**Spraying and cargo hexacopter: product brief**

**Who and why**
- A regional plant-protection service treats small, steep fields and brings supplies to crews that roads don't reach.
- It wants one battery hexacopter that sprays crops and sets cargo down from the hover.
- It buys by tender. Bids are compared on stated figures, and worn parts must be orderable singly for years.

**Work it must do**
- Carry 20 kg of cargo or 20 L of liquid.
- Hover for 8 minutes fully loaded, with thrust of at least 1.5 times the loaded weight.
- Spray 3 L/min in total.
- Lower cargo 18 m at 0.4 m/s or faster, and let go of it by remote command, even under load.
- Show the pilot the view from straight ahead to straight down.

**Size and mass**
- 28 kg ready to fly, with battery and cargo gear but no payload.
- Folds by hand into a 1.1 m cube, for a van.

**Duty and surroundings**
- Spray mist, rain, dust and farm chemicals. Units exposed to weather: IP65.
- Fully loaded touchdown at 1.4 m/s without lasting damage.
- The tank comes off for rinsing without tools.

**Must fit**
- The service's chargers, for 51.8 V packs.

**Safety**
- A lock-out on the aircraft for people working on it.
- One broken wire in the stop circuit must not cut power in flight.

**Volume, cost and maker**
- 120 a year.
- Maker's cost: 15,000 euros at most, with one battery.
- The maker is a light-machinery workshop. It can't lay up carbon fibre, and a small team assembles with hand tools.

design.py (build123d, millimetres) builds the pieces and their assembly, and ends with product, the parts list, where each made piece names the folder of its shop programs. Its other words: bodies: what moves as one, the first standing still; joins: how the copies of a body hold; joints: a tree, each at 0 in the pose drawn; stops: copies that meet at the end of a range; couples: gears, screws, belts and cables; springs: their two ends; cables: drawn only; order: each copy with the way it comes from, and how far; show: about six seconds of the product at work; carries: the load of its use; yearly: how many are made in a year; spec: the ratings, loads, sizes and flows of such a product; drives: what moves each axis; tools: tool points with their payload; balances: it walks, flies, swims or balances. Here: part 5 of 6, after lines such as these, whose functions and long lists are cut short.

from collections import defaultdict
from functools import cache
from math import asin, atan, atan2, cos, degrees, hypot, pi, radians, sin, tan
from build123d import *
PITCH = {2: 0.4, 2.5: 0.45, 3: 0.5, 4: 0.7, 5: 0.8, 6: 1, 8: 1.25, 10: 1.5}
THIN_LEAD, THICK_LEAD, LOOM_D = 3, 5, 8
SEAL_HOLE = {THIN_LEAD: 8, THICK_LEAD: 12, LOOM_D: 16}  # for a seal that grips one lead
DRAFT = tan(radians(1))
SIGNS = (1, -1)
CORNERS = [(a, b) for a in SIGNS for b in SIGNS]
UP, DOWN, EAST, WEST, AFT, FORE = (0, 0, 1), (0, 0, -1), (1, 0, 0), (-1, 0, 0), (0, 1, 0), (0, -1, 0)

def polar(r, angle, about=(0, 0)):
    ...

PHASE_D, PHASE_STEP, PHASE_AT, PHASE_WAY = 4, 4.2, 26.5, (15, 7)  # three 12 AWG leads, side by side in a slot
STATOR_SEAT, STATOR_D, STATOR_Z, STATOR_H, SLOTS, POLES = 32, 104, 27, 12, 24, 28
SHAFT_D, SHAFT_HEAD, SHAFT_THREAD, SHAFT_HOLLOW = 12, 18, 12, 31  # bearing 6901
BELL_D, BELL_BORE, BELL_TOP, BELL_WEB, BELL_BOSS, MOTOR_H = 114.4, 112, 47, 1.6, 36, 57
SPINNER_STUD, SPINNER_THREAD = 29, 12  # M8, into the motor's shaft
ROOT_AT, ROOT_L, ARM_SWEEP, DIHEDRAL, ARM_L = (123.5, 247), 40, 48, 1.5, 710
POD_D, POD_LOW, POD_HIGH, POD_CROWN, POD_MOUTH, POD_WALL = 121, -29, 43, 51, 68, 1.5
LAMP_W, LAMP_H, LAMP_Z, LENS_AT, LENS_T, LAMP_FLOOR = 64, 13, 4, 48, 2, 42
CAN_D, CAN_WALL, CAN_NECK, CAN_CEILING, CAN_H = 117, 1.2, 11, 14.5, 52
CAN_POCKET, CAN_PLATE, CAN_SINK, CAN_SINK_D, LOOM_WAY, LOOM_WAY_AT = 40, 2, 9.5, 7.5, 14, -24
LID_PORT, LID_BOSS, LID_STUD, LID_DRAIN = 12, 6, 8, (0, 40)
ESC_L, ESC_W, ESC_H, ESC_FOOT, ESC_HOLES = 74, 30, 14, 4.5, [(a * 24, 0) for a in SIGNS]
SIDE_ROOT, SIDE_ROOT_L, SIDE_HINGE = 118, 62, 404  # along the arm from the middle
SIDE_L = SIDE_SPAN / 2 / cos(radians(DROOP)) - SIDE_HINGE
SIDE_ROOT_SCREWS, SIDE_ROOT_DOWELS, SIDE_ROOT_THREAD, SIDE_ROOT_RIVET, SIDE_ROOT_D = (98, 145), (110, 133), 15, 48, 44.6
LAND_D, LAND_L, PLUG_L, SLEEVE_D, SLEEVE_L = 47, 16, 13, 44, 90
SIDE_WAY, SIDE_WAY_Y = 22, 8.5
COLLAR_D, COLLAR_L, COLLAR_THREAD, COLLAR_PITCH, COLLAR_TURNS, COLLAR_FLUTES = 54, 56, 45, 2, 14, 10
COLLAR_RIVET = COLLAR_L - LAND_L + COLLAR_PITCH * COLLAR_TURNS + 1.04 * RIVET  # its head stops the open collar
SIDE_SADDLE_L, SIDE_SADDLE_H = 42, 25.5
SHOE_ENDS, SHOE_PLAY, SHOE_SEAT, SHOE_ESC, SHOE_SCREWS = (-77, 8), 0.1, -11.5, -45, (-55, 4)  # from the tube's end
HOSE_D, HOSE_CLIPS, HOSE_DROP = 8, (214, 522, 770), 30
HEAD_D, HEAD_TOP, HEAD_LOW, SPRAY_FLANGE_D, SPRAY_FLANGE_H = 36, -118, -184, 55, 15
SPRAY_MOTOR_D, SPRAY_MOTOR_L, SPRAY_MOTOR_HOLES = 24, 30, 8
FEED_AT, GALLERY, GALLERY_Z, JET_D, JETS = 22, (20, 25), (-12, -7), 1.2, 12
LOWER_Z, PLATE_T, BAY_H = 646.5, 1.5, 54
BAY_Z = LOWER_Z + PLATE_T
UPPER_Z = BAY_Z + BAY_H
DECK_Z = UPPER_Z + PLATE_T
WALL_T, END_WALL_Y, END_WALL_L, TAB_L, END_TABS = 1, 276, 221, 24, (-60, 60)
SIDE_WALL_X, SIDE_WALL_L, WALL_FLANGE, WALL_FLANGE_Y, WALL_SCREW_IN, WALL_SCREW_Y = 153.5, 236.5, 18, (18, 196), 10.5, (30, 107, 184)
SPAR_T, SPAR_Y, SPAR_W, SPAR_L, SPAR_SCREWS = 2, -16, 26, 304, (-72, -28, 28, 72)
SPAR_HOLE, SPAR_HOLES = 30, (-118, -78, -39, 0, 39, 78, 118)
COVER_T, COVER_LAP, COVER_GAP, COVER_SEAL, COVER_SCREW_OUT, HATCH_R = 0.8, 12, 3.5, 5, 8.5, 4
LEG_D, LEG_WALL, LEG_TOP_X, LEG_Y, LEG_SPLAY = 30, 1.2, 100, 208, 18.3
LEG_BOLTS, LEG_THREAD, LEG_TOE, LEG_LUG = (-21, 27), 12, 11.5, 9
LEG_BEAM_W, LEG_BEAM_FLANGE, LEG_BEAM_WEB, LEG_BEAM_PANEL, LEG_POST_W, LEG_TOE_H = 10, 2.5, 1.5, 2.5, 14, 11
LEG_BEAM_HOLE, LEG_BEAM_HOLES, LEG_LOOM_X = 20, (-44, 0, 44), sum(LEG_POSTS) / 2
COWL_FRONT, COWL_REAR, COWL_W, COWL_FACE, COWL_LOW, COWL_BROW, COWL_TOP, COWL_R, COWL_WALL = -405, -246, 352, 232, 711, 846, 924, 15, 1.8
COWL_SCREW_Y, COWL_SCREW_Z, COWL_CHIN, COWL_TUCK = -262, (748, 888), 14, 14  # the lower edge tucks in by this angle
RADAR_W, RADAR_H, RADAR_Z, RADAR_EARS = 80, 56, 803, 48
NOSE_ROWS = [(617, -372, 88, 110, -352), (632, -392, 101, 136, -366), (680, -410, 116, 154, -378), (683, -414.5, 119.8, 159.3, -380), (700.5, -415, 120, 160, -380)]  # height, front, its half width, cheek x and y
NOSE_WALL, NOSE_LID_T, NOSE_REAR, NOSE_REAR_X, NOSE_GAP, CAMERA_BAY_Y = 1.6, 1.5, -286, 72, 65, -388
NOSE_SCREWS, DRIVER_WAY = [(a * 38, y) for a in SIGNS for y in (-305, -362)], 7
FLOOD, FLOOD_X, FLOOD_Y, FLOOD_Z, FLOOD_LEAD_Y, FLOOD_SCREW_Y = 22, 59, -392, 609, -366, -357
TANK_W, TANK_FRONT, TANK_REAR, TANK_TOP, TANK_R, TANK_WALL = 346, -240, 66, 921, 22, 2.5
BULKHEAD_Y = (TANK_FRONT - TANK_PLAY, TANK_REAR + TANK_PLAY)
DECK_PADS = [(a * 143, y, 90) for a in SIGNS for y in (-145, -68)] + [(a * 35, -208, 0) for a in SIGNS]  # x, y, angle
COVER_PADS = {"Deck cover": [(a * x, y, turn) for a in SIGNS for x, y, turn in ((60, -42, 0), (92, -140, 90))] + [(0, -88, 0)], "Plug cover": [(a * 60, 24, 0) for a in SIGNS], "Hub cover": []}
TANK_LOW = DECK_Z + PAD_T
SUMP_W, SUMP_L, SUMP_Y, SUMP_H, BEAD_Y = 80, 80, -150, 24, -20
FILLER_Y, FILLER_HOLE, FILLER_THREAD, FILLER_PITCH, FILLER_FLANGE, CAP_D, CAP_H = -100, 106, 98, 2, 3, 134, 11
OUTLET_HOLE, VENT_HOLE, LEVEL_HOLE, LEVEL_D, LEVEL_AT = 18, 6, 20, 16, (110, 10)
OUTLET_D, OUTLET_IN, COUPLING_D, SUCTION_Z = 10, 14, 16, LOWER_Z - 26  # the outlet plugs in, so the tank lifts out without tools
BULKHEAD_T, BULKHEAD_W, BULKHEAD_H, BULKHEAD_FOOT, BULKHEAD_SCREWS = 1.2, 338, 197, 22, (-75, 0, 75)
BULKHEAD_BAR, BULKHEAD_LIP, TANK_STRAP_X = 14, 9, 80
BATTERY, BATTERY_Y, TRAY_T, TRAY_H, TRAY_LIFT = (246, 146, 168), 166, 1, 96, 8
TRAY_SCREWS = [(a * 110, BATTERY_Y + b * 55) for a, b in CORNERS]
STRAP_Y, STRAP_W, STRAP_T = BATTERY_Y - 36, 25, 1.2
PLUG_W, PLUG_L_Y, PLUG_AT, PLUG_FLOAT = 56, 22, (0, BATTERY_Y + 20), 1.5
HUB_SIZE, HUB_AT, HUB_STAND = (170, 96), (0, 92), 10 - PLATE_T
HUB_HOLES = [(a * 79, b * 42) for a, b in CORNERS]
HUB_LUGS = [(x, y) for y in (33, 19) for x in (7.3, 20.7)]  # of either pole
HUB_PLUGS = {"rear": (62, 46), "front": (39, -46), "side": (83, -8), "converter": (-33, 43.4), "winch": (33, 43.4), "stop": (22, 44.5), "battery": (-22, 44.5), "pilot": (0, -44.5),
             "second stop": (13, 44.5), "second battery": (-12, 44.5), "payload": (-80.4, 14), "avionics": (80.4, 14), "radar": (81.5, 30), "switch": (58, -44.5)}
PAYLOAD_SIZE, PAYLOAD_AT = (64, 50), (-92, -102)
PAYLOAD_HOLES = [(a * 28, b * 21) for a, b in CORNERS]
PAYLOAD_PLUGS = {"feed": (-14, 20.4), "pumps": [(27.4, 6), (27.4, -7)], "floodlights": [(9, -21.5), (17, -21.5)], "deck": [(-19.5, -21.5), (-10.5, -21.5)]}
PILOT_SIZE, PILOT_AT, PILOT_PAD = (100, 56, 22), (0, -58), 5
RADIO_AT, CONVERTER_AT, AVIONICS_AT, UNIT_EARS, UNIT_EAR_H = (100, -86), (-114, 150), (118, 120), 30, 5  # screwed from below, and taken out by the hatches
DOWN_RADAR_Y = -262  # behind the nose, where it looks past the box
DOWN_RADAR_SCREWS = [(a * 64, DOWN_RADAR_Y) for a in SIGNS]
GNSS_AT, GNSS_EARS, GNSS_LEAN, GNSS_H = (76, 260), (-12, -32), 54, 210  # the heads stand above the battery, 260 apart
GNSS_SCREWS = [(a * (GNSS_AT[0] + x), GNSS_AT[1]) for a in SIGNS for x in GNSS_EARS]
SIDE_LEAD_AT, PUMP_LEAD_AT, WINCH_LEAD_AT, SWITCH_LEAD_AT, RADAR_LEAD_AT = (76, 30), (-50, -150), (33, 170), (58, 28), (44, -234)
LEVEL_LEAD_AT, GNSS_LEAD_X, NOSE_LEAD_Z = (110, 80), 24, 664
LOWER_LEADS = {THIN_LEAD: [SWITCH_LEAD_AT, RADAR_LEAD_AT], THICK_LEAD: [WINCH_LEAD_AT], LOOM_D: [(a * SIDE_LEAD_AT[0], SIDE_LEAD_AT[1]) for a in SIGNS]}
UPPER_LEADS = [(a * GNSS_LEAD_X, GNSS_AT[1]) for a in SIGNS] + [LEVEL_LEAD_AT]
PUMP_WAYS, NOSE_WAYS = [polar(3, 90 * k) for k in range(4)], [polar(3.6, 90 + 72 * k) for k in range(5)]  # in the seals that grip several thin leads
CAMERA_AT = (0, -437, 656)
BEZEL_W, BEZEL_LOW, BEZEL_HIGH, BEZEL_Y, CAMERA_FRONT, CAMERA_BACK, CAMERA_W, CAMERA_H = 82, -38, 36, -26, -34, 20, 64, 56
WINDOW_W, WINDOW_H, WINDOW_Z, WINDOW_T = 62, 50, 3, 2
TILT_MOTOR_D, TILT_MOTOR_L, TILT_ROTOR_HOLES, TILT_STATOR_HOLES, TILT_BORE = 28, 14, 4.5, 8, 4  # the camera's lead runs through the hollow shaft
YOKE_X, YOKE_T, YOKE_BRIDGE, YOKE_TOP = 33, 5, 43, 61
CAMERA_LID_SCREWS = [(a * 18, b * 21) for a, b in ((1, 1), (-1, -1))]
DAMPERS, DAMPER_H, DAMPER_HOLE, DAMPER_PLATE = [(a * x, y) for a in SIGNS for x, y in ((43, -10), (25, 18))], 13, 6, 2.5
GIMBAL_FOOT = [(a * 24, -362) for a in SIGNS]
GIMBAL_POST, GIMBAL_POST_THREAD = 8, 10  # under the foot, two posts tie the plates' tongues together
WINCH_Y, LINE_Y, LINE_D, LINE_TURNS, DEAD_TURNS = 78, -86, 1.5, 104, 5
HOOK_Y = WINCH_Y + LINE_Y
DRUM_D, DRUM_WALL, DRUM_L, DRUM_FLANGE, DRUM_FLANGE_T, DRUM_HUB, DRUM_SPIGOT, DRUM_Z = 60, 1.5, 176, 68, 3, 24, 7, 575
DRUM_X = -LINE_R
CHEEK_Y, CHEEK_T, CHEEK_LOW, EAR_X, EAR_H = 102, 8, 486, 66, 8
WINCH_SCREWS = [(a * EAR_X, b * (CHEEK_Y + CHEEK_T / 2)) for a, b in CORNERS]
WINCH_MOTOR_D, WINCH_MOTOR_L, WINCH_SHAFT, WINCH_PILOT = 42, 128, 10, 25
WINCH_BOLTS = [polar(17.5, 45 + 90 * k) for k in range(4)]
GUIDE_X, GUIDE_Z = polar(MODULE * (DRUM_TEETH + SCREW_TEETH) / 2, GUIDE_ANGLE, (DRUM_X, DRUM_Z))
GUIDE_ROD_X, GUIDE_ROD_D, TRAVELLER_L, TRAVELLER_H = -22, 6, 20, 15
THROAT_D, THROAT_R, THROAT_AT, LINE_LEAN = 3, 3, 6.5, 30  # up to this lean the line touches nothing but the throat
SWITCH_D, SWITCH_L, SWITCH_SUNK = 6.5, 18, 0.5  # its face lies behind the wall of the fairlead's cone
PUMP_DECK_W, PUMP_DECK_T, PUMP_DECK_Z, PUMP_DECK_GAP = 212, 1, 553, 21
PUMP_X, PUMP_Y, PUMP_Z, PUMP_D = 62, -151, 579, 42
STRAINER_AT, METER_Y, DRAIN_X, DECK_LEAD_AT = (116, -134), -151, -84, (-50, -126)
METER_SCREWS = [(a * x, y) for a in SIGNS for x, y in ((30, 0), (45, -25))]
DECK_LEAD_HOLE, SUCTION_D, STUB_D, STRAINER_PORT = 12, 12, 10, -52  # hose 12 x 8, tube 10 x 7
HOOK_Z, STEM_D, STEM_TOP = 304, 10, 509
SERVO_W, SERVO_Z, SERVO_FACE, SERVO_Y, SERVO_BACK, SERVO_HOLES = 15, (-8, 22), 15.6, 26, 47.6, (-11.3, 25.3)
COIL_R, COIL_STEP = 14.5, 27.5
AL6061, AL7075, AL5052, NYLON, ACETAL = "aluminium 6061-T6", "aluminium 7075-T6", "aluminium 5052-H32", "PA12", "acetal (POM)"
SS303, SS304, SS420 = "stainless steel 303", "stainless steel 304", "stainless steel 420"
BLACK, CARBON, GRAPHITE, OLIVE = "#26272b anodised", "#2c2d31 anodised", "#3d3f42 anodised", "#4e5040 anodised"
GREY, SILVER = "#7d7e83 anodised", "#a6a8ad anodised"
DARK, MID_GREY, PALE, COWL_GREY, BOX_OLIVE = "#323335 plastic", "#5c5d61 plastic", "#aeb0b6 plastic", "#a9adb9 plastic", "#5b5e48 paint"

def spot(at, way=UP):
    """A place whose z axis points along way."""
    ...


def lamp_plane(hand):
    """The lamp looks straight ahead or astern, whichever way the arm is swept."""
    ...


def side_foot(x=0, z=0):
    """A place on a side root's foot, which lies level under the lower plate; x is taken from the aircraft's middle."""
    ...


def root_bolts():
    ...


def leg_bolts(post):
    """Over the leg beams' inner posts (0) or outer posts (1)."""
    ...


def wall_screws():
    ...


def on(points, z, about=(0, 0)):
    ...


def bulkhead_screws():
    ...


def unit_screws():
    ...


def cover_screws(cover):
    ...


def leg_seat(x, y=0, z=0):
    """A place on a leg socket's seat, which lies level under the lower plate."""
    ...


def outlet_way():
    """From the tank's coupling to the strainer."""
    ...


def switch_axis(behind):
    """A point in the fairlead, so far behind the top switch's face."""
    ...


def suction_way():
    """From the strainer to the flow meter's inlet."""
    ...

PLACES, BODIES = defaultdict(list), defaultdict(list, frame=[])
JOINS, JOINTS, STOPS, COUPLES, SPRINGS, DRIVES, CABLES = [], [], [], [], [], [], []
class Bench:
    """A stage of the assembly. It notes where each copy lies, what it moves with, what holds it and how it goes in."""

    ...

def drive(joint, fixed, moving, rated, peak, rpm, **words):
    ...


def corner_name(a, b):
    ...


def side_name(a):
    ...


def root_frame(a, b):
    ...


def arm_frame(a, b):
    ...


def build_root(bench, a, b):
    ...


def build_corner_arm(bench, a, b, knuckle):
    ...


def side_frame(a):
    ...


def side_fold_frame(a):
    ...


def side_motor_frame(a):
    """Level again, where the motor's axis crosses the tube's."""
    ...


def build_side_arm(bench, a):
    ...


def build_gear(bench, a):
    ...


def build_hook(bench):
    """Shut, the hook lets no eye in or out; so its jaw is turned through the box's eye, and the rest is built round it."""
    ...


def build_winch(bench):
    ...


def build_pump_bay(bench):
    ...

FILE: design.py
def build_electronics(bench):
    for board, at, holes in (("Hub board", HUB_AT, HUB_HOLES), ("Payload board", PAYLOAD_AT, PAYLOAD_HOLES)):
        bench.put(board, Pos(*at, BAY_Z + HUB_STAND))
        bench.fasten("Button screw M3x6", on(holes, BAY_Z + HUB_STAND + 1.6, at))
    foam = bench.put("Damping pad", Pos(*PILOT_AT, BAY_Z), glue="Lower plate-1")
    bench.put("Flight controller", Pos(*PILOT_AT, BAY_Z + PILOT_PAD), glue=foam)
    bench.put("Down radar", Pos(0, DOWN_RADAR_Y, LOWER_Z), way=DOWN)
    bench.fasten("Button screw M3x6", on(DOWN_RADAR_SCREWS, LOWER_Z - 2), DOWN, 30)
    for unit, at, turn in (("Radio", RADIO_AT, 0), ("Converter", CONVERTER_AT, 90), ("Avionics converter", AVIONICS_AT, 90)):
        bench.put(unit, Pos(*at, BAY_Z) * Rot(0, 0, turn))
    bench.fasten("Button screw M3x6", on(unit_screws(), LOWER_Z), DOWN)


def build_hatches(bench):
    for cover, pads in COVER_PADS.items():
        bench.put(f"{cover} seal", Pos(0, 0, DECK_Z), glue="Upper plate-1")
        lid = bench.aside(Pos(0, 0, DECK_Z + COVER_GAP))
        sheet = lid.put(cover)
        if pads:
            lid.put("Cover pad", *(Pos(x, y, COVER_T) * Rot(0, 0, turn) for x, y, turn in pads), glue=sheet)
        bench.mount(cover.lower(), lid)
        bench.fasten("Button screw M3x5", on(cover_screws(cover), DECK_Z + COVER_GAP + COVER_T))

def build_tank(bench):
    """Empty, and with two straps undone, it lifts straight out."""
    bulkheads = []
    for y, turn in zip(BULKHEAD_Y, (0, 180)):
        bulkhead = bench.aside(Pos(0, y, DECK_Z) * Rot(0, 0, turn))
        bulkheads.append(bulkhead.put("Bulkhead"))
        bulkhead.put("Tank buffer", Pos(0, 0, 130) * Rot(-90, 0, 0), way=AFT, glue=bulkheads[-1])
        for a in SIGNS if y < 0 else ():
            bulkhead.fasten("Clinch nut M4", [(a * (BULKHEAD_W / 2 - BULKHEAD_T), COWL_SCREW_Y - y, z - DECK_Z) for z in COWL_SCREW_Z], (-a, 0, 0), press=bulkheads[-1])
        bench.mount(f"{'front' if y < 0 else 'rear'} bulkhead", bulkhead)
    bench.fasten("Button screw M4x8", on(bulkhead_screws(), DECK_Z + BULKHEAD_T))
    build_hatches(bench)
    bench.put("Tank pad", *(Pos(x, y, DECK_Z) * Rot(0, 0, turn) for x, y, turn in DECK_PADS), glue="Upper plate-1")
    tank = bench.aside()
    shell = tank.put("Tank")
    tank.put("Tank outlet", Pos(0, SUMP_Y, TANK_LOW - SUMP_H), way=DOWN, weld=shell)
    seal = tank.put("Sensor grommet", Pos(*LEVEL_AT, TANK_TOP - TANK_WALL), snap=shell)
    tank.put("Level sensor", Pos(*LEVEL_AT, TANK_TOP + 2), travel=210, press=seal)
    mouth = tank.at(Pos(0, FILLER_Y, TANK_TOP))
    neck = mouth.put("Filler neck", weld=shell)
    mouth.put("Strainer basket", Pos(0, 0, -19), travel=90, rests=neck)
    cap = mouth.aside(Pos(0, 0, FILLER_FLANGE), "filler cap")
    cap.put("Vent valve", snap=cap.put("Filler cap"))
    cap.put("Cap seal", Pos(0, 0, 1.15), way=DOWN)
    mouth.mount("filler cap", cap)
    mouth.joint("filler cap", "filler cap", kind="screw", pitch=FILLER_PITCH, range=[0, 360 * 7], comes_out=True)
    bench.mount("tank", tank, UP, 280)
    for a in SIGNS:
        bench.wind("Tank strap", Pos(a * TANK_STRAP_X, 0, 0), tie=[shell, *bulkheads])


def build_camera(bench):
    gimbal = bench.aside(Pos(*CAMERA_AT))
    camera = gimbal.aside(body="camera")
    housing = camera.put("Camera housing")
    camera.put("Camera window", Pos(0, CAMERA_FRONT + WINDOW_T, WINDOW_Z) * Rot(90, 0, 0), way=FORE, glue=housing)
    seat = Plane((YOKE_X, 0, 0), x_dir=UP, z_dir=WEST).location
    stator, rotor = camera.at(body="frame").lay("Tilt stator", seat), camera.lay("Tilt rotor", seat)
    camera.step([stator, rotor], EAST)
    camera.fasten("Cap screw M2x6", [(YOKE_X - TILT_MOTOR_L - 2, 0, a * TILT_ROTOR_HOLES) for a in SIGNS], WEST, 60)
    ring = camera.bearing("625", spot((-CAMERA_W / 2, 0, 0), EAST), housing, "frame", WEST, "glue")
    yoke = gimbal.put("Camera yoke")
    gimbal.mount("camera", camera, FORE)
    gimbal.fasten("Cap screw M2x8", [(YOKE_X + YOKE_T, 0, a * TILT_STATOR_HOLES) for a in SIGNS], EAST)
    # The housing is still empty: an anvil reaches in through its open back, and bears on the inner ring
    gimbal.put("Dowel 5x12", spot((-YOKE_X - YOKE_T, 0, 0), EAST), way=WEST, glue=yoke, press=ring)
    back = gimbal.at(body="camera")
    lid = back.aside()
    lid.put("Camera lid")
    lid.put("Camera module", Pos(0, CAMERA_BACK, 0) * Rot(90, 0, 0), way=FORE)
    lid.fasten("Cap screw M2x6", [(a * 8, CAMERA_BACK + 2, 0) for a in SIGNS], AFT)
    back.mount("camera lid", lid, AFT)
    back.fasten("Tapping screw 2.2x6.5", [(x, CAMERA_BACK + 2, z) for x, z in CAMERA_LID_SCREWS], AFT)
    dampers = gimbal.put("Damper", *(Pos(x, y, YOKE_TOP) for x, y in DAMPERS), snap=yoke)
    gimbal.put("Gimbal arm", snap=dampers)
    bench.mount("gimbal", gimbal, FORE, 110)
    bench.fasten("Button screw M4x12", on(GIMBAL_FOOT, DECK_Z + 3))
    gimbal.joint("camera tilt", "camera", axis=WEST, range=[-90, 20])
    drive("camera tilt", stator, rotor, 0.03, 0.06, 10)


def build_aircraft():
    bench = Bench()
    floor = bench.put("Lower plate", Pos(0, 0, LOWER_Z))
    bench.put("Standoff", *(Pos(*p) for p in on(HUB_HOLES, LOWER_Z, HUB_AT) + on(PAYLOAD_HOLES, LOWER_Z, PAYLOAD_AT)), way=DOWN, press=floor)
    for lead, places in LOWER_LEADS.items():
        bench.fasten(f"Lead seal {lead}", on(places, LOWER_Z), snap=floor)
    bench.put("Pump lead seal", Pos(*PUMP_LEAD_AT, LOWER_Z), snap=floor)
    bench.fasten("Clinch nut M4", on(WINCH_SCREWS, BAY_Z, (0, WINCH_Y)), press=floor)
    bench.fasten("Clinch nut M3", on(DOWN_RADAR_SCREWS, BAY_Z), press=floor)
    bench.put("Tank coupling", Pos(0, SUMP_Y, LOWER_Z), way=DOWN)
    bench.fasten("Coupling nut", [(0, SUMP_Y, BAY_Z)])
    spar = bench.aside(Pos(0, 0, BAY_Z))
    channel = spar.put("Cross spar")
    spar.fasten("Clinch nut M4", [(x, 0, BAY_H - SPAR_T) for x in SPAR_SCREWS], DOWN, press=channel)
    spar.fasten("Spar grommet", [(x, SPAR_Y + SPAR_T, BAY_H / 2) for x in SPAR_HOLES], FORE, snap=channel)
    bench.mount("spar", spar)
    bench.put("Root block", *(Pos(0, 0, BAY_Z + SPAR_T) * Rot(0, 0, turn) for turn in (0, 180)), way=AFT, travel=25)
    middle = BAY_Z + BAY_H / 2
    for a, b in CORNERS:
        wall = bench.aside(Plane((a * SIDE_WALL_X, 0, middle), x_dir=(a, 0, 0), z_dir=(0, 0, a * b)).location)
        sheet = wall.put("Side wall")
        for way in (UP, DOWN):
            wall.fasten("Clinch nut M4", [(-WALL_SCREW_IN, y, way[2] * (WALL_T - BAY_H / 2)) for y in WALL_SCREW_Y], way, press=sheet)
        bench.mount(f"{corner_name(a, b)} wall", wall)
    bench.fasten("Button screw M4x6", on(wall_screws(), LOWER_Z), DOWN)
    bench.fasten("Gimbal post", on(GIMBAL_FOOT, BAY_Z))
    bench.fasten("Button screw M4x8", on(GIMBAL_FOOT, LOWER_Z), DOWN)
    build_pump_bay(bench)
    build_winch(bench.at(Pos(0, WINCH_Y, 0)))
    nose = bench.aside()
    tub = nose.put("Nose")
    nose.put("Floodlight", *(Pos(a * FLOOD_X, FLOOD_Y + 12, FLOOD_Z) * Rot(90, 0, 0) for a in SIGNS), way=FORE, glue=nose.put("Lamp bar", way=DOWN))
    nose.fasten("Tapping screw 2.9x9.5", [(a * FLOOD_X, FLOOD_SCREW_Y, NOSE_ROWS[0][0] + NOSE_WALL) for a in SIGNS])
    nose.put("Nose lid", *(Pos(0, 0, NOSE_ROWS[-1][0] + NOSE_LID_T / 2) * Rot(0, turn, 0) for turn in (0, 180)), glue=tub)
    bench.mount("nose", nose, DOWN, 70)
    bench.fasten("Tapping screw 2.9x9.5", on(NOSE_SCREWS, BAY_Z))
    build_electronics(bench)
    knuckles = {corner: build_root(bench, *corner) for corner in CORNERS}

    for b in SIGNS:
        beam = bench.aside(Pos(0, b * LEG_Y, BAY_Z))
        web = beam.put("Leg beam")
        beam.fasten("Large grommet", [(x, LEG_BEAM_WEB / 2, BAY_H / 2) for x in LEG_BEAM_HOLES], FORE, snap=web)
        beam.fasten("Loom grommet", [(a * LEG_LOOM_X, LEG_BEAM_PANEL / 2, BAY_H / 2) for a in SIGNS], FORE, snap=web)
        bench.mount(f"{'rear' if b > 0 else 'front'} leg beam", beam)
    _, front = bench.put("End wall", *(Pos(0, b * END_WALL_Y + WALL_T / 2, middle) * Rot(90, 0, 0) for b in SIGNS), travel=60)
    bench.put("Nose lead seal", Pos(0, WALL_T / 2 - END_WALL_Y, middle) * Rot(90, 0, 0), way=AFT, travel=25, snap=front)
    bench.fasten("Stop button", [(0, END_WALL_Y + WALL_T / 2, middle)], AFT, 30)
    bench.fasten("Button nut", [(0, END_WALL_Y - WALL_T / 2, middle)], FORE, 25)
    deck = bench.aside()
    plate = deck.put("Upper plate", Pos(0, 0, UPPER_Z))
    deck.fasten("Clinch nut M4", on(bulkhead_screws() + TRAY_SCREWS + GNSS_SCREWS, UPPER_Z), DOWN, press=plate)
    deck.put("Cover standoff", *(Pos(*at, UPPER_Z) for cover in COVER_PADS for at in cover_screws(cover)), way=DOWN, press=plate)
    deck.fasten(f"Lead seal {THIN_LEAD}", on(UPPER_LEADS, UPPER_Z), snap=plate)
    deck.put("Sump seal", Pos(0, SUMP_Y, UPPER_Z), snap=plate)
    deck.put("Battery plug", Pos(*PLUG_AT, UPPER_Z), way=DOWN)
    deck.fasten("Button screw M3x8", [(a * (PLUG_W / 2 + 8), PLUG_AT[1], DECK_Z) for a in SIGNS])
    deck.put("Plug seal", Pos(*PLUG_AT, DECK_Z), glue=plate)
    bench.mount("upper plate", deck)
    bench.fasten("Button screw M4x8", on([(x, 0) for x in SPAR_SCREWS] + leg_bolts(0), DECK_Z))
    bench.fasten("Button screw M4x6", on(wall_screws(), DECK_Z))
    bench.fasten("Cap screw M5x65", on(root_bolts(), DECK_Z), travel=70)
    bench.fasten("Lock nut M5", on(root_bolts(), LOWER_Z), DOWN)
    for a in SIGNS:
        build_gear(bench, a)
        build_side_arm(bench, a)
    for corner in CORNERS:
        build_corner_arm(bench, *corner, knuckles[corner])

    build_tank(bench)
    build_camera(bench)
    cowl = bench.aside()
    cowl.put("Cowl")
    cowl.put("Front radar", Pos(0, COWL_FRONT, RADAR_Z) * Rot(90, 0, 0), way=AFT)
    cowl.fasten("Tapping screw 2.9x9.5", [(a * RADAR_EARS, COWL_FRONT + COWL_WALL + 11, RADAR_Z) for a in SIGNS], AFT)
    bench.mount("cowl", cowl, UP, 230)
    for a in SIGNS:
        bench.fasten("Button screw M4x12", [(a * (COWL_W / 2 - (COWL_REAR - COWL_SCREW_Y - 4) * DRAFT), COWL_SCREW_Y, z) for z in COWL_SCREW_Z], (a, 0, 0))
    bench.put("GNSS antenna", *(Pos(a * GNSS_AT[0], GNSS_AT[1], DECK_Z) * Rot(0, 0, 0 if a > 0 else 180) for a in SIGNS))
    bench.fasten("Button screw M4x8", on(GNSS_SCREWS, DECK_Z + 2))
    bench.fasten("Tray spacer", on(TRAY_SCREWS, DECK_Z))
    tray = bench.put("Battery tray", Pos(0, BATTERY_Y, DECK_Z + TRAY_LIFT))
    bench.fasten("Button screw M4x14", on(TRAY_SCREWS, DECK_Z + TRAY_LIFT + TRAY_T))
    bench.put("Battery", Pos(0, BATTERY_Y, DECK_Z + TRAY_LIFT + TRAY_T), travel=110, snap=tray)
    bench.wind("Battery strap", Pos(0, STRAP_Y, DECK_Z + TRAY_LIFT), tie=tray)
    build_hook(bench.at(Pos(0, HOOK_Y, 0)))
    return bench.steps


# ---------------------------------------------------------------- cables and hoses

def cable(d, *legs, finish="black rubber", bend=None):
    """Each leg is a bench and the corners on it; the corners are rounded to three diameters."""
    corners = [(bench.body, Vector(bench.point(p))) for bench, *points in legs for p in points]
    runs = [b - a for (_, a), (_, b) in zip(corners, corners[1:])]
    room = [run.length * (0.95 if k in (0, len(runs) - 1) else 0.48) for k, run in enumerate(runs)]
    through = [(*corners[0], runs[0])]
    for k, (body, corner) in enumerate(corners[1:-1]):
        reach = min(max((bend or 3.2 * d) * tan(radians(runs[k].get_angle(runs[k + 1]) / 2)), 1), *room[k:k + 2])
        through += [(body, corner - runs[k].normalized() * reach, runs[k]), (body, corner + runs[k + 1].normalized() * reach, runs[k + 1])]
    through.append((*corners[-1], runs[-1]))
    CABLES.append({"d": d, "finish": finish, "through": [[body, [round(c, 2) for c in p], [round(c, 4) for c in way.normalized()]] for body, p, way in through]})


def plug(at, board=HUB_AT, side=1, height=4):
    return board[0] + side * at[0], board[1] + at[1], BAY_Z + HUB_STAND + 1.6 + height


def leaving(at, way, run):
    """From a plug, straight out of its mouth."""
    return at, tuple(Vector(at) + Vector(way) * run)


def coil(start, quarters, phase=0):
    """A loose helix in a tube, which gives the length that the fold takes."""
    return [(start + COIL_STEP * k, *polar(COIL_R, phase + 90 * k)) for k in range(quarters + 1)]


def wire_arms():
    frame = Bench()
    esc, phases = POD_LOW - CAN_CEILING, (-PHASE_STEP, 0, PHASE_STEP)
    into_end = lambda side, z: [(side * 31, side * 50, z - 2), (side * 6, side * 50, z), (side * 6, side * ESC_L / 2, z)]
    winding = lambda y: [(PHASE_AT, y, 19.5), (37.5, y, STATOR_Z - 2.5)]
    for a, b in CORNERS:
        root, arm = Bench(root_frame(a, b)), Bench(arm_frame(a, b), f"{corner_name(a, b)} arm")
        pod, hand = arm.at(Pos(ARM_L, 0, 0)), 1 if a * b > 0 else -1
        bay = [*leaving(plug(HUB_PLUGS["rear"], side=a), AFT, 26), (a * LEG_LOOM_X, 182, 675)] if b > 0 else [
            *leaving(plug(HUB_PLUGS["front"], side=a), FORE, 22), (a * 39, -2, 680), (a * 39, -60, 683), (a * LEG_LOOM_X, -150, 676)]
        x = LOOM_WAY_AT - 1.5
        cable(LOOM_D, (frame, *bay), (root, (-31.5, 0, 0), (-5, 0, 0)), (arm, (60, -hand * 6, 0), *coil(100, 12, 270), (490, 0, 0)), (pod, (x, 0, 8), (x, 0, esc)))
        for s in SIGNS:  # in the can, the loom's sheath ends and its wires part
            cable(PHASE_D, (pod, (x, 2 * s, esc), (x, 2 * s, esc - 16 - 2 * s), *into_end(-1, esc - ESC_H / 2 - 2.5 * s)))
        for y in phases:
            cable(PHASE_D, (pod, *into_end(1, esc - ESC_H / 2 + y)[::-1], (PHASE_AT, y, esc - 18 + y)), (pod.at(Pos(0, 0, POD_HIGH)), *winding(y)))
        cable(2, (pod, (-12, -ESC_L / 2, esc - 3), (-12, -44, esc - 3), (-25, -44, esc - 4), (-19.5, -2, esc - 7), (-19.5, -2, -26), (25, hand * 12, -26)),
              (pod.at(lamp_plane(hand).location), (0, 0, 32), (0, 0, LAMP_FLOOR)))
        if b > 0:
            bay = [(112, -58, 658), (114, -36, 675), (114, 40, 675)] if a > 0 else [(96, -58, 658), (78, -36, 680), (78, 18, 682), (-112, 24, 692)]
            cable(2.5, (frame, *bay, (a * LEG_LOOM_X, 186, 680.6), (a * LEG_LOOM_X, 212, 680.6)), (root, (-28, 0, 9), (-5, 0, 9)), (arm, (60, -hand * 6, 9), *coil(100, 12, 90)),
                  (pod, (x - 0.7, 5.2, 9), (x - 0.7, 5.2, -69), (0, 0, -69), (0, 0, POD_LOW - CAN_H - LID_BOSS + LID_STUD)))
    for a in SIGNS:
        body, (x, y) = f"{side_name(a)} arm", SIDE_LEAD_AT
        inner, hinge, level = Bench(side_frame(a)), Bench(side_fold_frame(a)), Bench(side_motor_frame(a), body)
        outer = inner.at(body=body)
        cap, rod = outer.at(Pos(SIDE_HINGE + SIDE_L + SIDE_SADDLE_L / 2, 0, 0)), level.at(Pos(0, 0, -SIDE_SADDLE_H))
        near, far, z = SHOE_ESC + ESC_L / 2, SHOE_ESC - ESC_L / 2, SHOE_SEAT + ESC_H / 2
        cable(LOOM_D, (frame, *leaving(plug(HUB_PLUGS["side"], side=a), (a, 0, 0), 52), (a * 135, y, 668), (a * x, y, 672), (a * x, y, 604)), (inner, (108, 0, 0)), (hinge, (-60, SIDE_WAY_Y, 0)),
              (hinge.at(body=body), (30, SIDE_WAY_Y, 0), *coil(62, 8)), (cap, (far - 40, 0, z), (far, 0, z)))
        for across in phases:
            cable(PHASE_D, (cap, (near, across, z + 2), (6, across, z + 2)), (level.at(Pos(0, 0, SIDE_SADDLE_H)), *winding(across)))
        cable(3, (cap, (near, 0, z - 3), (12, 0, z - 3), (12, 0, -30)), (rod, (20, 0, -70), (20, 0, HEAD_LOW + 24), (SPRAY_MOTOR_D / 2, 0, HEAD_LOW + 24)))

        cable(HOSE_D, (frame, (a * (PUMP_X + 16), PUMP_Y, PUMP_Z), (a * 137, PUMP_Y, PUMP_Z), (a * 137, -14, 559)),
              (inner, (HOSE_CLIPS[0] - 34, 0, -HOSE_DROP), (HOSE_CLIPS[0] + 34, 0, -HOSE_DROP), (385, 0, -HOSE_DROP - 46)),
              (outer, (HOSE_CLIPS[1] - 24, 0, -HOSE_DROP), (HOSE_CLIPS[1] + 24, 0, -HOSE_DROP), (650, 0, -HOSE_DROP - 12), (HOSE_CLIPS[2] - 30, 0, -HOSE_DROP),
               (HOSE_CLIPS[2] + 6, 0, -HOSE_DROP)), finish="#c9cfc6 plastic", bend=400)
        # The same hose goes on in a black sleeve.
        cable(HOSE_D, (outer, (HOSE_CLIPS[2], 0, -HOSE_DROP), (SIDE_HINGE + SIDE_L - 22, 0, -HOSE_DROP)), (rod, (-20, 0, -90), (-20, 0, HEAD_TOP - 38), (-FEED_AT, 0, HEAD_LOW + 15)))


def wire_body():
    frame, camera = Bench(), Bench(Pos(*CAMERA_AT), "camera")
    pilot, middle, (px, py) = BAY_Z + PILOT_PAD + PILOT_SIZE[2] / 2, BAY_Z + BAY_H / 2, PUMP_LEAD_AT
    hub = lambda name, **words: plug(HUB_PLUGS[name], **words)
    payload = lambda name, k, height: plug(PAYLOAD_PLUGS[name][k], PAYLOAD_AT, height=height)
    lead = lambda d, *points, **words: cable(d, (frame, *points), **words)
    beam = lambda x, b, z=0: [(x, b * (LEG_Y - 16), middle + z), (x, b * (LEG_Y + 16), middle + z)]
    wall = lambda k: [(NOSE_WAYS[k][0], y, middle + NOSE_WAYS[k][1]) for y in (22 - END_WALL_Y, -END_WALL_Y - 18)]
    floor = lambda k, z: [(px + PUMP_WAYS[k][0], py + PUMP_WAYS[k][1], at) for at in (z, 625)]
    side, gnss = LEG_BEAM_HOLES[-1], GNSS_AT[1]
    for a, finish in ((-1, "red rubber"), (1, "black rubber")):
        for x, y in HUB_LUGS:  # the rear row runs aft to the plug's underside, the front row over it to its face
            lug, rear = plug((x, y), side=a, height=7.5), y == HUB_LUGS[0][1]
            turn, end = ((PLUG_AT[1], lug[2]), (PLUG_AT[1], UPPER_Z - 14)) if rear else ((lug[1], 693), (PLUG_AT[1] - PLUG_L_Y / 2, 693))
            lead(5, (a * x, *end), (a * x, *turn), lug, finish=finish)
        lead(THIN_LEAD, (a * 56, -43, pilot), (a * 74, -43, pilot), (a * 74, -16, 679), (a * 52, 120, 692), *beam(a * side, 1, 3), (a * GNSS_LEAD_X, gnss, 680), (a * GNSS_LEAD_X, gnss, 716),
             (a * (GNSS_AT[0] - 6), gnss, 716))
        lead(THIN_LEAD, *leaving(payload("floodlights", a > 0, 2), FORE, 12), (-74 + 3 * a, -158, 672), *beam(2 * a - side, -1, -a), *wall(1 + (a > 0)), (a * 12, -332, 668), (a * 12, -336, 634),
             (a * FLOOD_X, -340, 634), (a * FLOOD_X, FLOOD_LEAD_Y, 634), (a * FLOOD_X, FLOOD_LEAD_Y, FLOOD_Z - 2), (a * FLOOD_X, FLOOD_Y + 12, FLOOD_Z - 2))
        lead(THIN_LEAD, *leaving(payload("pumps", a < 0, 4), EAST, 16 + 2 * a), *floor(a < 0, 664), *(
            [(-20, -172, 612), (40, -168, 618), (40, PUMP_Y - 9, PUMP_Z + 17)] if a > 0 else [(-40, PUMP_Y, PUMP_Z + 19)]))
        lead(STUB_D, (a * PUMP_X, PUMP_Y, 535), (a * PUMP_X, PUMP_Y, 557), finish="#c9cfc6 plastic")
    for channel, a in (("", 1), ("second ", -1)):
        lead(THIN_LEAD, *leaving(hub(channel + "battery", height=2), AFT, 10), (-2 * a, 164 + 2 * a, 655), (-2 * a, PLUG_AT[1] + 4, 655), (-2 * a, PLUG_AT[1] + 4, UPPER_Z - 14))
        lead(2.5, *leaving(hub(channel + "stop", height=2), AFT, 10), (24 + 2 * a, 178, 655), *beam(side + 2 * a, 1, -2), (3 * a, 236 + 2 * a, middle), (3 * a, END_WALL_Y - 21.5, middle))
    lead(5, hub("converter"), (HUB_PLUGS["converter"][0], 164, 654), (CONVERTER_AT[0] + 20, 164, 654))
    lead(5, *leaving(hub("avionics", height=2.5), EAST, 26))
    lead(THIN_LEAD, *leaving(hub("radar", height=2), EAST, 15), (96, 96, 672), (73, 20, 670), (73, -30, 670), (62, -120, 670), *beam(side, -1)[:1], (*RADAR_LEAD_AT, middle), (*RADAR_LEAD_AT, 634),
         (RADAR_LEAD_AT[0], DOWN_RADAR_Y + 13, 634))
    lead(THICK_LEAD, hub("winch"), (*WINCH_LEAD_AT, 668), (*WINCH_LEAD_AT, 590), (WINCH_LEAD_AT[0], 260, DRUM_Z), (DRUM_X + WINCH_MOTOR_D / 2, 260, DRUM_Z))
    lead(5, hub("pilot", height=2.6), (0, 20, 668), (0, PILOT_AT[1] + PILOT_SIZE[1] / 2, 668))
    lead(5, *leaving(hub("payload"), WEST, 66), (-145, 56, 684), (-114, 30, 678), (-114, -22, 675), *leaving(plug(PAYLOAD_PLUGS["feed"], PAYLOAD_AT), AFT, 30)[::-1])
    lead(3, (56, -73, pilot), (68, -73, pilot), (RADIO_AT[0] - 24, -80, 657))
    lead(THIN_LEAD, (LEVEL_AT[0], LEVEL_AT[1] + 12, TANK_TOP + 4), (*LEVEL_LEAD_AT, TANK_TOP + 4), (*LEVEL_LEAD_AT, 688), (82, 20, 674), (80, -30, 674), (68, -58, pilot), (56, -58, pilot))
    # The top switch travels with the fairlead; its lead hangs in a loop beside the drum.
    slide = Bench(Pos(0, HOOK_Y, 0), "traveller")
    mouth = slide.at(Pos(0, 0, GUIDE_Z - TRAVELLER_H / 2) * Rot(180, 0, 0))
    cable(THIN_LEAD, (mouth, switch_axis(SWITCH_L), switch_axis(SWITCH_L + 9)), (slide, (44, 0, 510), (48, 36, 496), (56, 84, 530)),
          (frame, (*SWITCH_LEAD_AT, 610), (*SWITCH_LEAD_AT, 661), hub("switch", height=2)))

    def nose(k):
        x, z = NOSE_WAYS[k]
        return (20 + x, PILOT_AT[1] - PILOT_SIZE[1] / 2, middle + z - 10), (20 + x, -168, middle + z), *beam(x, -1, z)[:1], wall(k)[1]

    (_, y, z), bay = CAMERA_AT, CAMERA_BAY_Y
    lead(THIN_LEAD, *nose(0), (0, -314, 679), (0, -314, RADAR_Z), (0, COWL_FRONT + 20, RADAR_Z))
    lead(THIN_LEAD, *nose(4), (1, -366, NOSE_LEAD_Z + 2), (1, bay - 7, NOSE_LEAD_Z + 2), (47, bay - 7, z + 6), (47, y + TILT_STATOR_HOLES, z), (YOKE_X, y + TILT_STATOR_HOLES, z))
    # The camera's lead goes in along the tilt axis, so tilting only twists it.
    cable(THIN_LEAD, (frame, *nose(3), (1, -366, NOSE_LEAD_Z - 2), (1, bay - 7, NOSE_LEAD_Z - 2), (50.5, bay - 7, z), (50.5, y, z)), (camera, (12, 0, 0)))
    belly = lambda k: [*leaving(payload("deck", k, 2), FORE, 30 - 4 * k), *floor(3 - k, 661), (DECK_LEAD_AT[0] - 2 + 4 * k, DECK_LEAD_AT[1], 605)]
    lead(THIN_LEAD, *belly(0), (-52, DECK_LEAD_AT[1], 518), (-80, DECK_LEAD_AT[1], 518), (-80, METER_Y + 12, 518))
    lead(THIN_LEAD, *belly(1), (-48, DECK_LEAD_AT[1], 520), (-48, METER_Y + 10, 520))
    cable(3, (Bench(Pos(0, HOOK_Y, HOOK_Z), "hook"), (4, -20, -3.5), (4, -20, -12), (17, -20, -12), (17, 34, 5), (SERVO_W / 2, 34, 5)))

    lead(SUCTION_D, Vector(0, SUMP_Y, SUCTION_Z) + outlet_way() * 7, (*STRAINER_AT, SUCTION_Z), (*STRAINER_AT, 531), finish="#c9cfc6 plastic")
    z = PUMP_DECK_Z - PUMP_DECK_GAP - PUMP_DECK_T + STRAINER_PORT
    lead(SUCTION_D, Vector(*STRAINER_AT, z) + suction_way() * 18, Vector(PUMP_X, METER_Y, z) - suction_way() * 10)
    lead(HOSE_D, (-PUMP_X - 2, METER_Y, 520), (DRAIN_X + 6, METER_Y, 520))
    eye = (0, 0, GUIDE_Z - TRAVELLER_H / 2 - THROAT_AT)
    cable(LINE_D, (slide, (0, 0, DRUM_Z), eye), finish="white plastic")
    cable(LINE_D, (slide, eye), (slide.at(body="hook"), (0, 0, STEM_TOP - 16)), finish="white plastic")


ORDER = build_aircraft()
wire_arms()
wire_body()


# ---------------------------------------------------------------- the product

def copies(piece, shape):
    return [place * shape for place in PLACES[piece]]


def made(folder, material, finish, **words):
    return {"folder": folder, "material": material, "finish": finish, **words}


def bought(what, material, finish, grams, **words):
    return {"bought": what, "material": material, "finish": finish, "grams": grams, **words}


def stud(d, start, end, pitch=None):
    return {"male": True, "d": d, "pitch": pitch or PITCH[d], "from": list(start), "to": list(end)}


def tapped(d, start, end, pitch=None):
    return stud(d, start, end, pitch) | {"male": False}


def underside_threads(points):
    """M3, in the top face of a unit that hangs under the sensor deck."""
    return [tapped(3, (x, y, 0), (x, y, -7)) for x, y in points]


EAR_THREADS = [tapped(3, (a * UNIT_EARS, 0, 0), (a * UNIT_EARS, 0, UNIT_EAR_H)) for a in SIGNS]
PUMP = "self-priming diaphragm pump with its brushless motor, IP65, 14S, 25 W, 2 L/min at 2 bar, may run dry, with driver, 0.3 bar check valve and push-in ports, FKM seals"
PIECES = {
    # Rotors
    "Motor base": made("motor_base", AL6061, BLACK),
    "Corner bell": made("corner_bell", AL6061, OLIVE),
    "Side bell": made("side_bell", AL6061, GRAPHITE),
    "Motor shaft": made("motor_shaft", SS303, "stainless steel", threads=[tapped(8, (0, 0, MOTOR_H + 2), (0, 0, MOTOR_H + 2 - SHAFT_THREAD))]),
    "Bell spacer": made("bell_spacer", AL6061, "aluminium"),
    "Bearing spacer": made("bearing_spacer", AL6061, "aluminium"),
    "Motor cover": made("motor_cover", "ASA", PALE),
    "Stator core": bought("wound stator 104 x 12, sealed in resin to IP65, 24 slots, 100 rpm/V, 14S, 3 kW peak", "electrical steel", "dark grey paint", 230),
    "Stator winding": bought("wound stator 104 x 12, sealed in resin to IP65, 24 slots, 100 rpm/V, 14S, 3 kW peak", "copper", "copper", 130),
    "Magnet ring": bought("rotor magnet ring 112 x 14, 28 poles, N45SH on a steel yoke", "steel", "nickel", 105),
    "Bearing 6901 outer": {"bought": "BEARING 6901"},
    "Bearing 6901 inner": {"bought": "BEARING 6901"},
    "Lead bush": bought("oval silicone cable sleeve 15 x 7 x 14, for three leads", "silicone rubber", "black rubber", 0.6),
    "Retaining washer": bought("large or penny washer ISO7093 M5, 15 x 1, zinc steel", "mild steel", "zinc steel", 1.2),
    "Propeller hub": made("propeller_hub", AL6061, SILVER),
    "Hub cap": made("hub_cap", AL7075, SILVER),
    "Spinner": made("spinner", AL6061, SILVER, threads=[stud(8, (0, 0, SPINNER_THREAD - SPINNER_STUD), (0, 0, -SPINNER_STUD))]),
    "Blade CCW": made("blade_ccw", "PA6-GF30", PALE),
    "Blade CW": made("blade_cw", "PA6-GF30", PALE),
    "Blade bush": made("blade_bush", AL7075, GREY),
    "Shoulder screw": bought("shoulder screw 6 x 12, M5, ISO 7379, 12.9", "alloy steel 12.9", "zinc steel", 6.4, threads=[stud(5, (0, 0, -2.4), (0, 0, -9.5))]),
    "Thrust washer": bought("nylon shim washer 6.4 x 12 x 0.5", "PA6", "white plastic", 0.05),
    "Wave spring": bought("light wave spring 6.4 x 12, three waves, free height 1.5, 40 N at 0.45", "stainless spring steel", "stainless steel", 0.15),
    "Motor controller": bought("brushless speed controller, field-oriented, 14S, 80 A, CAN, with 12 V 5 A auxiliary channel, potted IP67, on a flat base plate", "aluminium", BLACK, 68),
    # Corner arms
    "Root saddle": made("root_saddle", AL6061, BLACK),
    "Knuckle": made("knuckle", AL7075, BLACK),
    "Arm socket": made("arm_socket", AL7075, BLACK),
    "Hinge pin": made("hinge_pin", SS420, "stainless steel"),
    "Catch": made("catch", AL7075, BLACK),
    "Catch spring": made("catch_spring", SS304, "stainless steel"),
    "Safety pin": bought("detent pin 5 x 20 with ring, stainless, 12 kN double shear", SS304, "stainless steel", 6.4),
    "Knuckle bung": bought("closed-cell sponge cable bung for a 35 bore, 8 long", "foam", "black rubber", 0.8),
    "Hinge bush": bought("flanged composite bush 8 x 10 x 7.5, flange 15", "mild steel strip with sintered bronze and PTFE lining", "tin-plated steel", 2.3),

    "Corner tube": made("corner_tube", AL7075, CARBON),
    "Tube bush": bought("nylon cable bush for an 18 mm hole", "PA6", DARK, 0.3),
    "Upper saddle": made("upper_saddle", AL6061, BLACK),
    "Lower saddle": made("lower_saddle", AL6061, BLACK),
    "Pod floor": made("pod_floor", "ASA", DARK),
    "Pod shell left": made("pod_shell_left", "ASA", DARK),
    "Pod shell right": made("pod_shell_right", "ASA", DARK),
    "Lamp housing": made("lamp_housing", NYLON, DARK),
    "Lamp board": made("lamp_board", "FR4", "green"),
    "Lamp lens": made("lamp_lens", "acrylic", "smoked clear"),
    "Controller can": made("controller_can", AL6061, GREY),
    "Can lid": made("can_lid", NYLON, MID_GREY),
    "Port nut": bought("panel nut M12 x 1", "PA6", DARK, 0.3, threads=[tapped(LID_PORT, (0, 0, 0), (0, 0, 3), 1)]),
    "Radio antenna": bought("screw-mount antenna 2.4 GHz, M12 x 1 stud, IP65", "ABS", DARK, 24, threads=[stud(LID_PORT, (0, 0, 0), (0, 0, LID_STUD), 1)]),
    "Breather": bought("membrane vent plug M12 x 1, IP68", "PA6", DARK, 2, threads=[stud(LID_PORT, (0, 0, 0), (0, 0, LID_STUD), 1)]),
    # Side arms and nozzles
    "Side root": made("side_root", AL6061, BLACK, threads=[tapped(6, *(side_foot(x, -z).position for z in (0, SIDE_ROOT_THREAD))) for x in SIDE_ROOT_SCREWS]),
    "Inner tube": made("inner_tube", AL7075, CARBON),
    "Outer tube": made("outer_tube", AL7075, CARBON),
    "Inner socket": made("inner_socket", AL7075, BLACK),
    "Outer socket": made("outer_socket", AL7075, BLACK, threads=[stud(COLLAR_THREAD, (LAND_L + 4, 0, 0), (COLLAR_RIVET + 6, 0, 0), COLLAR_PITCH)]),
    "Lock collar": made("lock_collar", AL6061, BLACK, threads=[tapped(COLLAR_THREAD, (0, 0, LAND_L + 4), (0, 0, COLLAR_L - LAND_L), COLLAR_PITCH)]),
    "Tee rest": made("tee_rest", NYLON, DARK),
    "Spring pin": bought("coiled spring pin 6 x 26, ISO 8750", "stainless spring steel", "stainless steel", 3.4),
    "Stow strap": bought("rubber stowing strap 12 x 2 x 300 with a stud and a keeper", "rubber EPDM", "black rubber", 13),
    "Side saddle": made("side_saddle", AL6061, BLACK),
    "Controller shoe": made("controller_shoe", AL6061, "aluminium"),
    "End cap": made("end_cap", NYLON, DARK),
    "Hose clip": bought("hose clip for a 40 tube and an 8 hose", "PA6", DARK, 3),
    "Rod socket": made("rod_socket", NYLON, DARK),
    "Spray rod": made("spray_rod", AL6061, CARBON),
    "Spray head": made("spray_head", NYLON, DARK),
    "Spray flange": made("spray_flange", NYLON, DARK, threads=[tapped(5, (a * FEED_AT, 0, 0), (a * FEED_AT, 0, GALLERY_Z[1])) for a in SIGNS]),
    "Spray disc": made("spray_disc", NYLON, DARK),
    "Spray motor": bought("sealed brushless motor 24 x 30, 12 V, 1300 rpm/V, 50 W, with driver, IP67", "stainless steel", "stainless steel", 42, threads=[tapped(2, (a * SPRAY_MOTOR_HOLES, 0, 0), (a * SPRAY_MOTOR_HOLES, 0, 5)) for a in SIGNS]),
    "Spray motor shaft": bought("sealed brushless motor 24 x 30, 12 V, 1300 rpm/V, 50 W, with driver, IP67", "stainless steel", "stainless steel", 11, threads=[stud(4, (0, 0, -26), (0, 0, -34.5))]),
    "Hose barb": bought("hose barb M5 for 6 mm bore", "stainless steel 316", "stainless steel", 3, threads=[stud(5, (0, 0, 0), (0, 0, -6))]),
    # Frame and landing gear
    "Lower plate": made("lower_plate", AL6061, CARBON),
    "Upper plate": made("upper_plate", AL6061, CARBON),
    "Deck cover": made("deck_cover", AL5052, CARBON),
    "Plug cover": made("plug_cover", AL5052, CARBON),
    "Hub cover": made("hub_cover", AL5052, CARBON),
    **{f"{cover} seal": bought(f"self-adhesive EPDM sponge tape 5 x 5, {length} long, laid as a ring", "foam", "black rubber", round(0.003 * length, 1))
       for cover, length in zip(COVER_PADS, (1020, 580, 470))},
    "Cover standoff": {"bought": "STANDOFF M3x5"},
    "Plug seal": bought("self-adhesive sponge gasket 64 x 30 x 4 for the battery plug", "foam", "black rubber", 0.4),
    "Sump seal": bought("sponge rubber edge seal 10 x 11 for a 1.5 mm panel, as a ring", "foam", "black rubber", 5),
    "Side wall": made("side_wall", AL5052, CARBON),
    "End wall": made("end_wall", AL5052, CARBON),
    "Cross spar": made("cross_spar", AL5052, BLACK),
    "Root block": made("root_block", AL6061, BLACK),
    "Leg beam": made("leg_beam", AL7075, BLACK),
    "Leg socket": made("leg_socket", AL7075, GRAPHITE, threads=[tapped(5, leg_seat(LEG_BOLTS[1]), leg_seat(LEG_BOLTS[1], 0, 0.5 - LEG_THREAD))]),
    "Leg": made("leg", AL7075, CARBON),
    "Skid": made("skid", AL7075, CARBON),
    "Skid tee": made("skid_tee", NYLON, DARK),
    "Skid cap": bought("rubber ferrule for a 28 tube", "rubber", "black rubber", 20),
    # Shells, tank and battery
    "Cowl": made("cowl", "ASA", COWL_GREY),
    "Nose": made("nose", "ASA", DARK),
    "Nose lid": made("nose_lid", "ASA", DARK),
    "Lamp bar": made("lamp_bar", NYLON, DARK),
    "Tank": made("tank", "HDPE", COWL_GREY),
    "Filler neck": made("filler_neck", "HDPE", COWL_GREY, threads=[tapped(FILLER_THREAD, (0, 0, FILLER_FLANGE), (0, 0, -12), FILLER_PITCH)]),
    "Filler cap": made("filler_cap", "HDPE", COWL_GREY, threads=[stud(FILLER_THREAD, (0, 0, -3), (0, 0, -13.5), FILLER_PITCH)]),
    "Tank outlet": made("tank_outlet", "HDPE", COWL_GREY),
    "Cap seal": {"bought": "ORING 102x3", "material": "rubber FKM"},
    "Strainer basket": bought("filler strainer basket 94, 40 mesh", "PP", DARK, 18),
    "Tank pad": bought("self-adhesive firm EVA foam pad 12 x 60 x 10", "foam", "black rubber", 1.1),
    "Cover pad": bought("self-adhesive firm EVA foam pad 12 x 60 x 6", "foam", "black rubber", 0.7),
    "Tank strap": bought("hook-and-loop cinch strap 25 x 600, with a sewn eye", "PA6", PALE, 11, flexible=True),
    "Tank buffer": bought("self-adhesive sponge rubber strip 100 x 16 x 6", "foam", "black rubber", 1.5),
    "Sensor grommet": bought("tank grommet 20 for 16, FKM", "rubber FKM", "black rubber", 2),
    "Vent valve": bought("duckbill valve for a 6 hole, FKM", "rubber FKM", "black rubber", 0.3),
    "Tank coupling": bought("bulkhead elbow M16 x 1, plug-in socket for a 10 spigot, push-in port 12, FKM seals", "PP", DARK, 9, threads=[stud(COUPLING_D, (0, 0, 0), (0, 0, 6.5), 1)]),
    "Coupling nut": bought("panel nut M16 x 1", "PA6", DARK, 0.5, threads=[tapped(COUPLING_D, (0, 0, 0), (0, 0, 3), 1)]),
    "Large grommet": bought("rubber grommet for a 20 mm hole, 20 x 15, 1.5 mm panel", "rubber", "black rubber", 1.8, flexible=True),
    "Loom grommet": bought("rubber grommet for a 20 mm hole, 20 x 15, 2.5 mm panel", "rubber", "black rubber", 2, flexible=True),
    **{f"Lead seal {lead}": bought(f"sealing grommet IP67 for a {hole} mm hole and a {lead} mm cable, 1.5 mm panel", "rubber EPDM", "black rubber", grams, flexible=True)
       for (lead, hole), grams in zip(SEAL_HOLE.items(), (0.5, 0.9, 1.4))},
    "Pump lead seal": bought("sealing grommet IP67 for a 16 mm hole and four 3 mm cables, 1.5 mm panel", "rubber EPDM", "black rubber", 1.5, flexible=True),
    "Nose lead seal": bought("sealing grommet IP67 for a 16 mm hole and five 3 mm cables, 1 mm panel", "rubber EPDM", "black rubber", 1.4, flexible=True),
    "Spar grommet": bought("rubber grommet for a 30 mm hole, 30 x 24, 2 mm panel", "rubber", "black rubber", 3.8, flexible=True),
    "Deck grommet": bought("rubber grommet for a 12 mm hole, 12 x 8, 1 mm panel", "rubber", "black rubber", 0.9, flexible=True),
    "Level sensor": bought("float level sensor 200 long, push-fit in 16, 5 V, IP65", "PP", DARK, 22),
    "Bulkhead": made("bulkhead", AL5052, BLACK),
    "Battery tray": made("battery_tray", AL5052, BLACK),
    "Tray spacer": bought("spacer 4.3 x 10 x 8", "aluminium", SILVER, 1.4),
    "Battery": bought("lithium flight battery 14S 51.8 V 22 Ah, 300 A, IP65, with protection, thermistor, fuse, CAN, a remote breaker that either of two hold loops trips unless inhibited over CAN, and two sprung latches", "PC-ABS", DARK, 7070),
    "Battery strap": bought("hook-and-loop cinch strap 25 x 900", "PA6", DARK, 16, flexible=True),
    "Battery plug": bought("anti-spark blade connector 300 A with signal pins, panel side, with a floating contact block, sealed to IP65", "PA6", DARK, 70, threads=[tapped(3, (a * (PLUG_W / 2 + 8), 0, 0), (a * (PLUG_W / 2 + 8), 0, -7)) for a in SIGNS]),
    # Electronics
    "Hub board": made("hub_board", "FR4", "green"),
    "Payload board": made("payload_board", "FR4", "green"),
    "Standoff": {"bought": "STANDOFF M3x10"},
    "Flight controller": bought("agricultural flight controller with IMUs, barometer and RTK receiver, two CAN buses and current-limited ports, 12 V 8 W", "aluminium", BLACK, 120),
    "Damping pad": bought("self-adhesive damping foam 5 mm", "foam", "black rubber", 3),
    "Radio": bought("control and video radio 2.4 GHz, 12 V 6 W", "aluminium", BLACK, 70, threads=EAR_THREADS),
    "Converter": bought("DC converter 60 V to 12 V, 10 A, 120 W, fused", "aluminium", BLACK, 75, threads=EAR_THREADS),
    "Avionics converter": bought("DC converter 60 V to 12 V, 3 A, 36 W, fused", "aluminium", BLACK, 30, threads=EAR_THREADS),
    "GNSS antenna": bought("GNSS antenna with compass, on its mast, 3.3 V, IP65", "ABS", DARK, 35),
    "Front radar": bought("obstacle radar 77 GHz, 12 V 2 W, CAN, IP67", "PC", DARK, 95),
    "Down radar": bought("terrain radar 24 GHz, 12 V 1.5 W, CAN, IP67", "PC", DARK, 75),
    "Floodlight": bought("LED floodlight module 12 V 3 W, IP67", "aluminium", SILVER, 11),
    "Stop button": bought("emergency stop button 16 mm, latching, 2 NC, IP65", "PA6", "red plastic", 16, threads=[stud(16, (0, 0, 0), (0, 0, -10), 1)]),
    "Button nut": bought("panel nut M16 x 1", "PA6", DARK, 0.5, threads=[tapped(16, (0, 0, 0), (0, 0, 3), 1)]),
    # Camera
    "Camera housing": made("camera_housing", NYLON, MID_GREY),
    "Camera lid": made("camera_lid", NYLON, DARK),
    "Camera window": made("camera_window", "acrylic", "smoked clear"),
    "Camera yoke": made("camera_yoke", NYLON, DARK),
    "Gimbal arm": made("gimbal_arm", NYLON, DARK),
    "Camera module": bought("camera module 1080p with lens, 12 V 2 W, IP65", "aluminium", BLACK, 28, threads=[tapped(2, (a * 8, 0, 0), (a * 8, 0, 6)) for a in SIGNS]),
    "Tilt stator": bought("hollow-shaft IP65 gimbal motor 28 x 14 with encoder and driver, 12 V, 0.06 N m", "aluminium", BLACK, 18, threads=[tapped(2, (a * TILT_STATOR_HOLES, 0, 0), (a * TILT_STATOR_HOLES, 0, 5)) for a in SIGNS]),
    "Tilt rotor": bought("hollow-shaft IP65 gimbal motor 28 x 14 with encoder and driver, 12 V, 0.06 N m", "aluminium", BLACK, 14, threads=[tapped(2, (a * TILT_ROTOR_HOLES, 0, TILT_MOTOR_L), (a * TILT_ROTOR_HOLES, 0, TILT_MOTOR_L - 5)) for a in SIGNS]),
    "Bearing 625 outer": {"bought": "BEARING 625"},
    "Bearing 625 inner": {"bought": "BEARING 625"},
    "Damper": bought("gimbal damping ball 12 x 13, 40 Shore A", "silicone", "black rubber", 1.5),
    # Pumps
    "Pump box": made("pump_box", NYLON, DARK),
    "Pump deck": made("pump_deck", AL5052, GRAPHITE),
    "Sensor deck": made("sensor_deck", AL5052, GRAPHITE),
    "Deck spacer": made("deck_spacer", NYLON, DARK),
    "Pump": bought(PUMP, "PP", DARK, 150, threads=[tapped(3, *((26 - PUMP_X, b * 25, PUMP_DECK_Z + PUMP_DECK_T - PUMP_Z + z) for z in (0, 7))) for b in SIGNS]),
    "Pump rotor": bought(PUMP, "stainless steel", "stainless steel", 65),
    "Flow meter": bought("two-channel flow meter 0.3 to 6 L/min, 12 V, IP65, push-in ports", "PP", GRAPHITE, 85, threads=underside_threads(METER_SCREWS)),
    "Drain valve": bought("solenoid drain valve 12 V 4 W, IP65, normally shut, FKM seals", "PP", DARK, 65, threads=underside_threads([(-12, b * 8) for b in SIGNS])),
    "Line strainer": bought("line strainer with bowl and self-closing shut-off valve, 80 mesh, push-in ports 12", "PP", DARK, 55, threads=underside_threads([(-18, b * 6) for b in SIGNS])),
    # Winch
    "Front cheek": made("front_cheek", AL6061, BLACK),
    "Rear cheek": made("rear_cheek", AL6061, BLACK),
    "Drum tube": made("drum_tube", AL6061, SILVER),
    "Drum end": made("drum_end", AL7075, SILVER),
    "Drum gear": made("drum_gear", ACETAL, DARK),
    "Screw gear": made("screw_gear", ACETAL, DARK),
    "Guide screw": made("guide_screw", SS304, "stainless steel", threads=[stud(8, (0, 0, 1.1 - CHEEK_Y), (0, 0, CHEEK_Y - 1.1))]),
    "Traveller": made("traveller", ACETAL, DARK, threads=[tapped(8, (GUIDE_X, -TRAVELLER_L / 2, 0), (GUIDE_X, TRAVELLER_L / 2, 0)), tapped(10, (0, 0, -TRAVELLER_H / 2), (0, 0, TRAVELLER_H / 2))]),
    "Guide rod": bought("ground stainless shaft 6 h6 x 220", "stainless steel", "stainless steel", 48),
    "Guide bush": bought("flanged plain bush 6 x 8 x 8, flange 12, plastic", "filled pa6 with solid lubricant", DARK, 0.35),
    "Bearing 6802 outer": {"bought": "BEARING 6802"},
    "Bearing 6802 inner": {"bought": "BEARING 6802"},
    "Winch motor": bought("brushless planetary gear motor 42, IP65, 14S, 200 W, 26:1, 9 N m, keyed shaft, with driver, encoder and power-off brake of 0.8 N m", "steel", BLACK, 720, threads=[tapped(4, (x, y, 0), (x, y, -8)) for x, y in WINCH_BOLTS]),
    "Winch motor shaft": bought("brushless planetary gear motor 42, IP65, 14S, 200 W, 26:1, 9 N m, keyed shaft, with driver, encoder and power-off brake of 0.8 N m", "steel", "steel", 25),
    "Wound line": bought("braided UHMWPE line 1.5 mm x 21.5 m, 2 kN", "cord", "white plastic", 30),
    "Belly tray": made("belly_tray", AL5052, GRAPHITE),
    "Hook dock": made("hook_dock", NYLON, DARK),
    "Fairlead": made("fairlead", AL7075, GREY, threads=[stud(10, (0, 0, -2), (0, 0, -TRAVELLER_H))]),
    "Top switch": bought("flush inductive proximity switch 6.5 x 18, IP65, range 3 on all metals, 12 V, NO, with drag-chain lead", "stainless steel", "stainless steel", 5),
    # Hook and cargo box
    "Hook stem": made("hook_stem", AL6061, SILVER),
    "Hook fork": made("hook_fork", AL7075, SILVER),
    "Hook jaw": made("hook_jaw", SS420, "stainless steel"),
    "Jaw pin": made("jaw_pin", SS303, "stainless steel"),
    "Hook case": made("hook_case", NYLON, PALE),
    "Servo case": bought("waterproof IP65 servo with a self-locking worm gear, 1.2 N m at 7.4 V", "aluminium", BLACK, 39),
    "Servo output": bought("waterproof IP65 servo with a self-locking worm gear, 1.2 N m at 7.4 V", "stainless steel", "stainless steel", 3),
    "Hook radio": bought("IP65 servo receiver 2.4 GHz with its own protected lithium battery 7.4 V 250 mAh, thermistor and charging socket", "ABS", DARK, 24),
    "Box tub": made("box_tub", AL5052, BOX_OLIVE),
    "Box panel": made("box_panel", AL5052, BOX_OLIVE),
    "Box plate": made("box_plate", AL5052, BOX_OLIVE),
    "Box beam": made("box_beam", AL5052, BOX_OLIVE),
    "Box eye": made("box_eye", SS304, "stainless steel"),
    "Box top": made("box_top", "ABS", "white plastic"),
    "Backing plate": made("backing_plate", AL6061, SILVER),
    "Box tag": bought("self-adhesive on-metal RFID tag 68 x 54", "ABS", DARK, 8),
    # Fasteners
    "Gimbal post": made("gimbal_post", AL6061, BLACK, threads=[tapped(4, (0, 0, z), (0, 0, z + way * GIMBAL_POST_THREAD)) for z, way in ((0, 1), (BAY_H, -1))]),
    "Rivet 3.2": bought("blind rivet 3.2 x 6, dome, aluminium, grip 1.5 to 3.5", "aluminium", BLACK, 0.4, set=True),
    "Rivet 3.2x8": bought("blind rivet 3.2 x 8, dome, aluminium, grip 3 to 5", "aluminium", BLACK, 0.45, set=True),
    "Rivet 3.2x10": bought("blind rivet 3.2 x 10, dome, aluminium, grip 5 to 7", "aluminium", BLACK, 0.5, set=True),
    "Rivet 2.4x4": bought("blind rivet 2.4 x 4, dome, aluminium", "aluminium", SILVER, 0.15, set=True),
    "Rivet 2.4x6": bought("blind rivet 2.4 x 6, dome, aluminium", "aluminium", SILVER, 0.2, set=True),
    "Clinch nut M3": {"bought": "CLINCH M3"},
    "Clinch nut M4": {"bought": "CLINCH M4"},
    "Insert M3": {"bought": "INSERT M3x4"},
    "E-clip": {"bought": "DIN6799 6"},
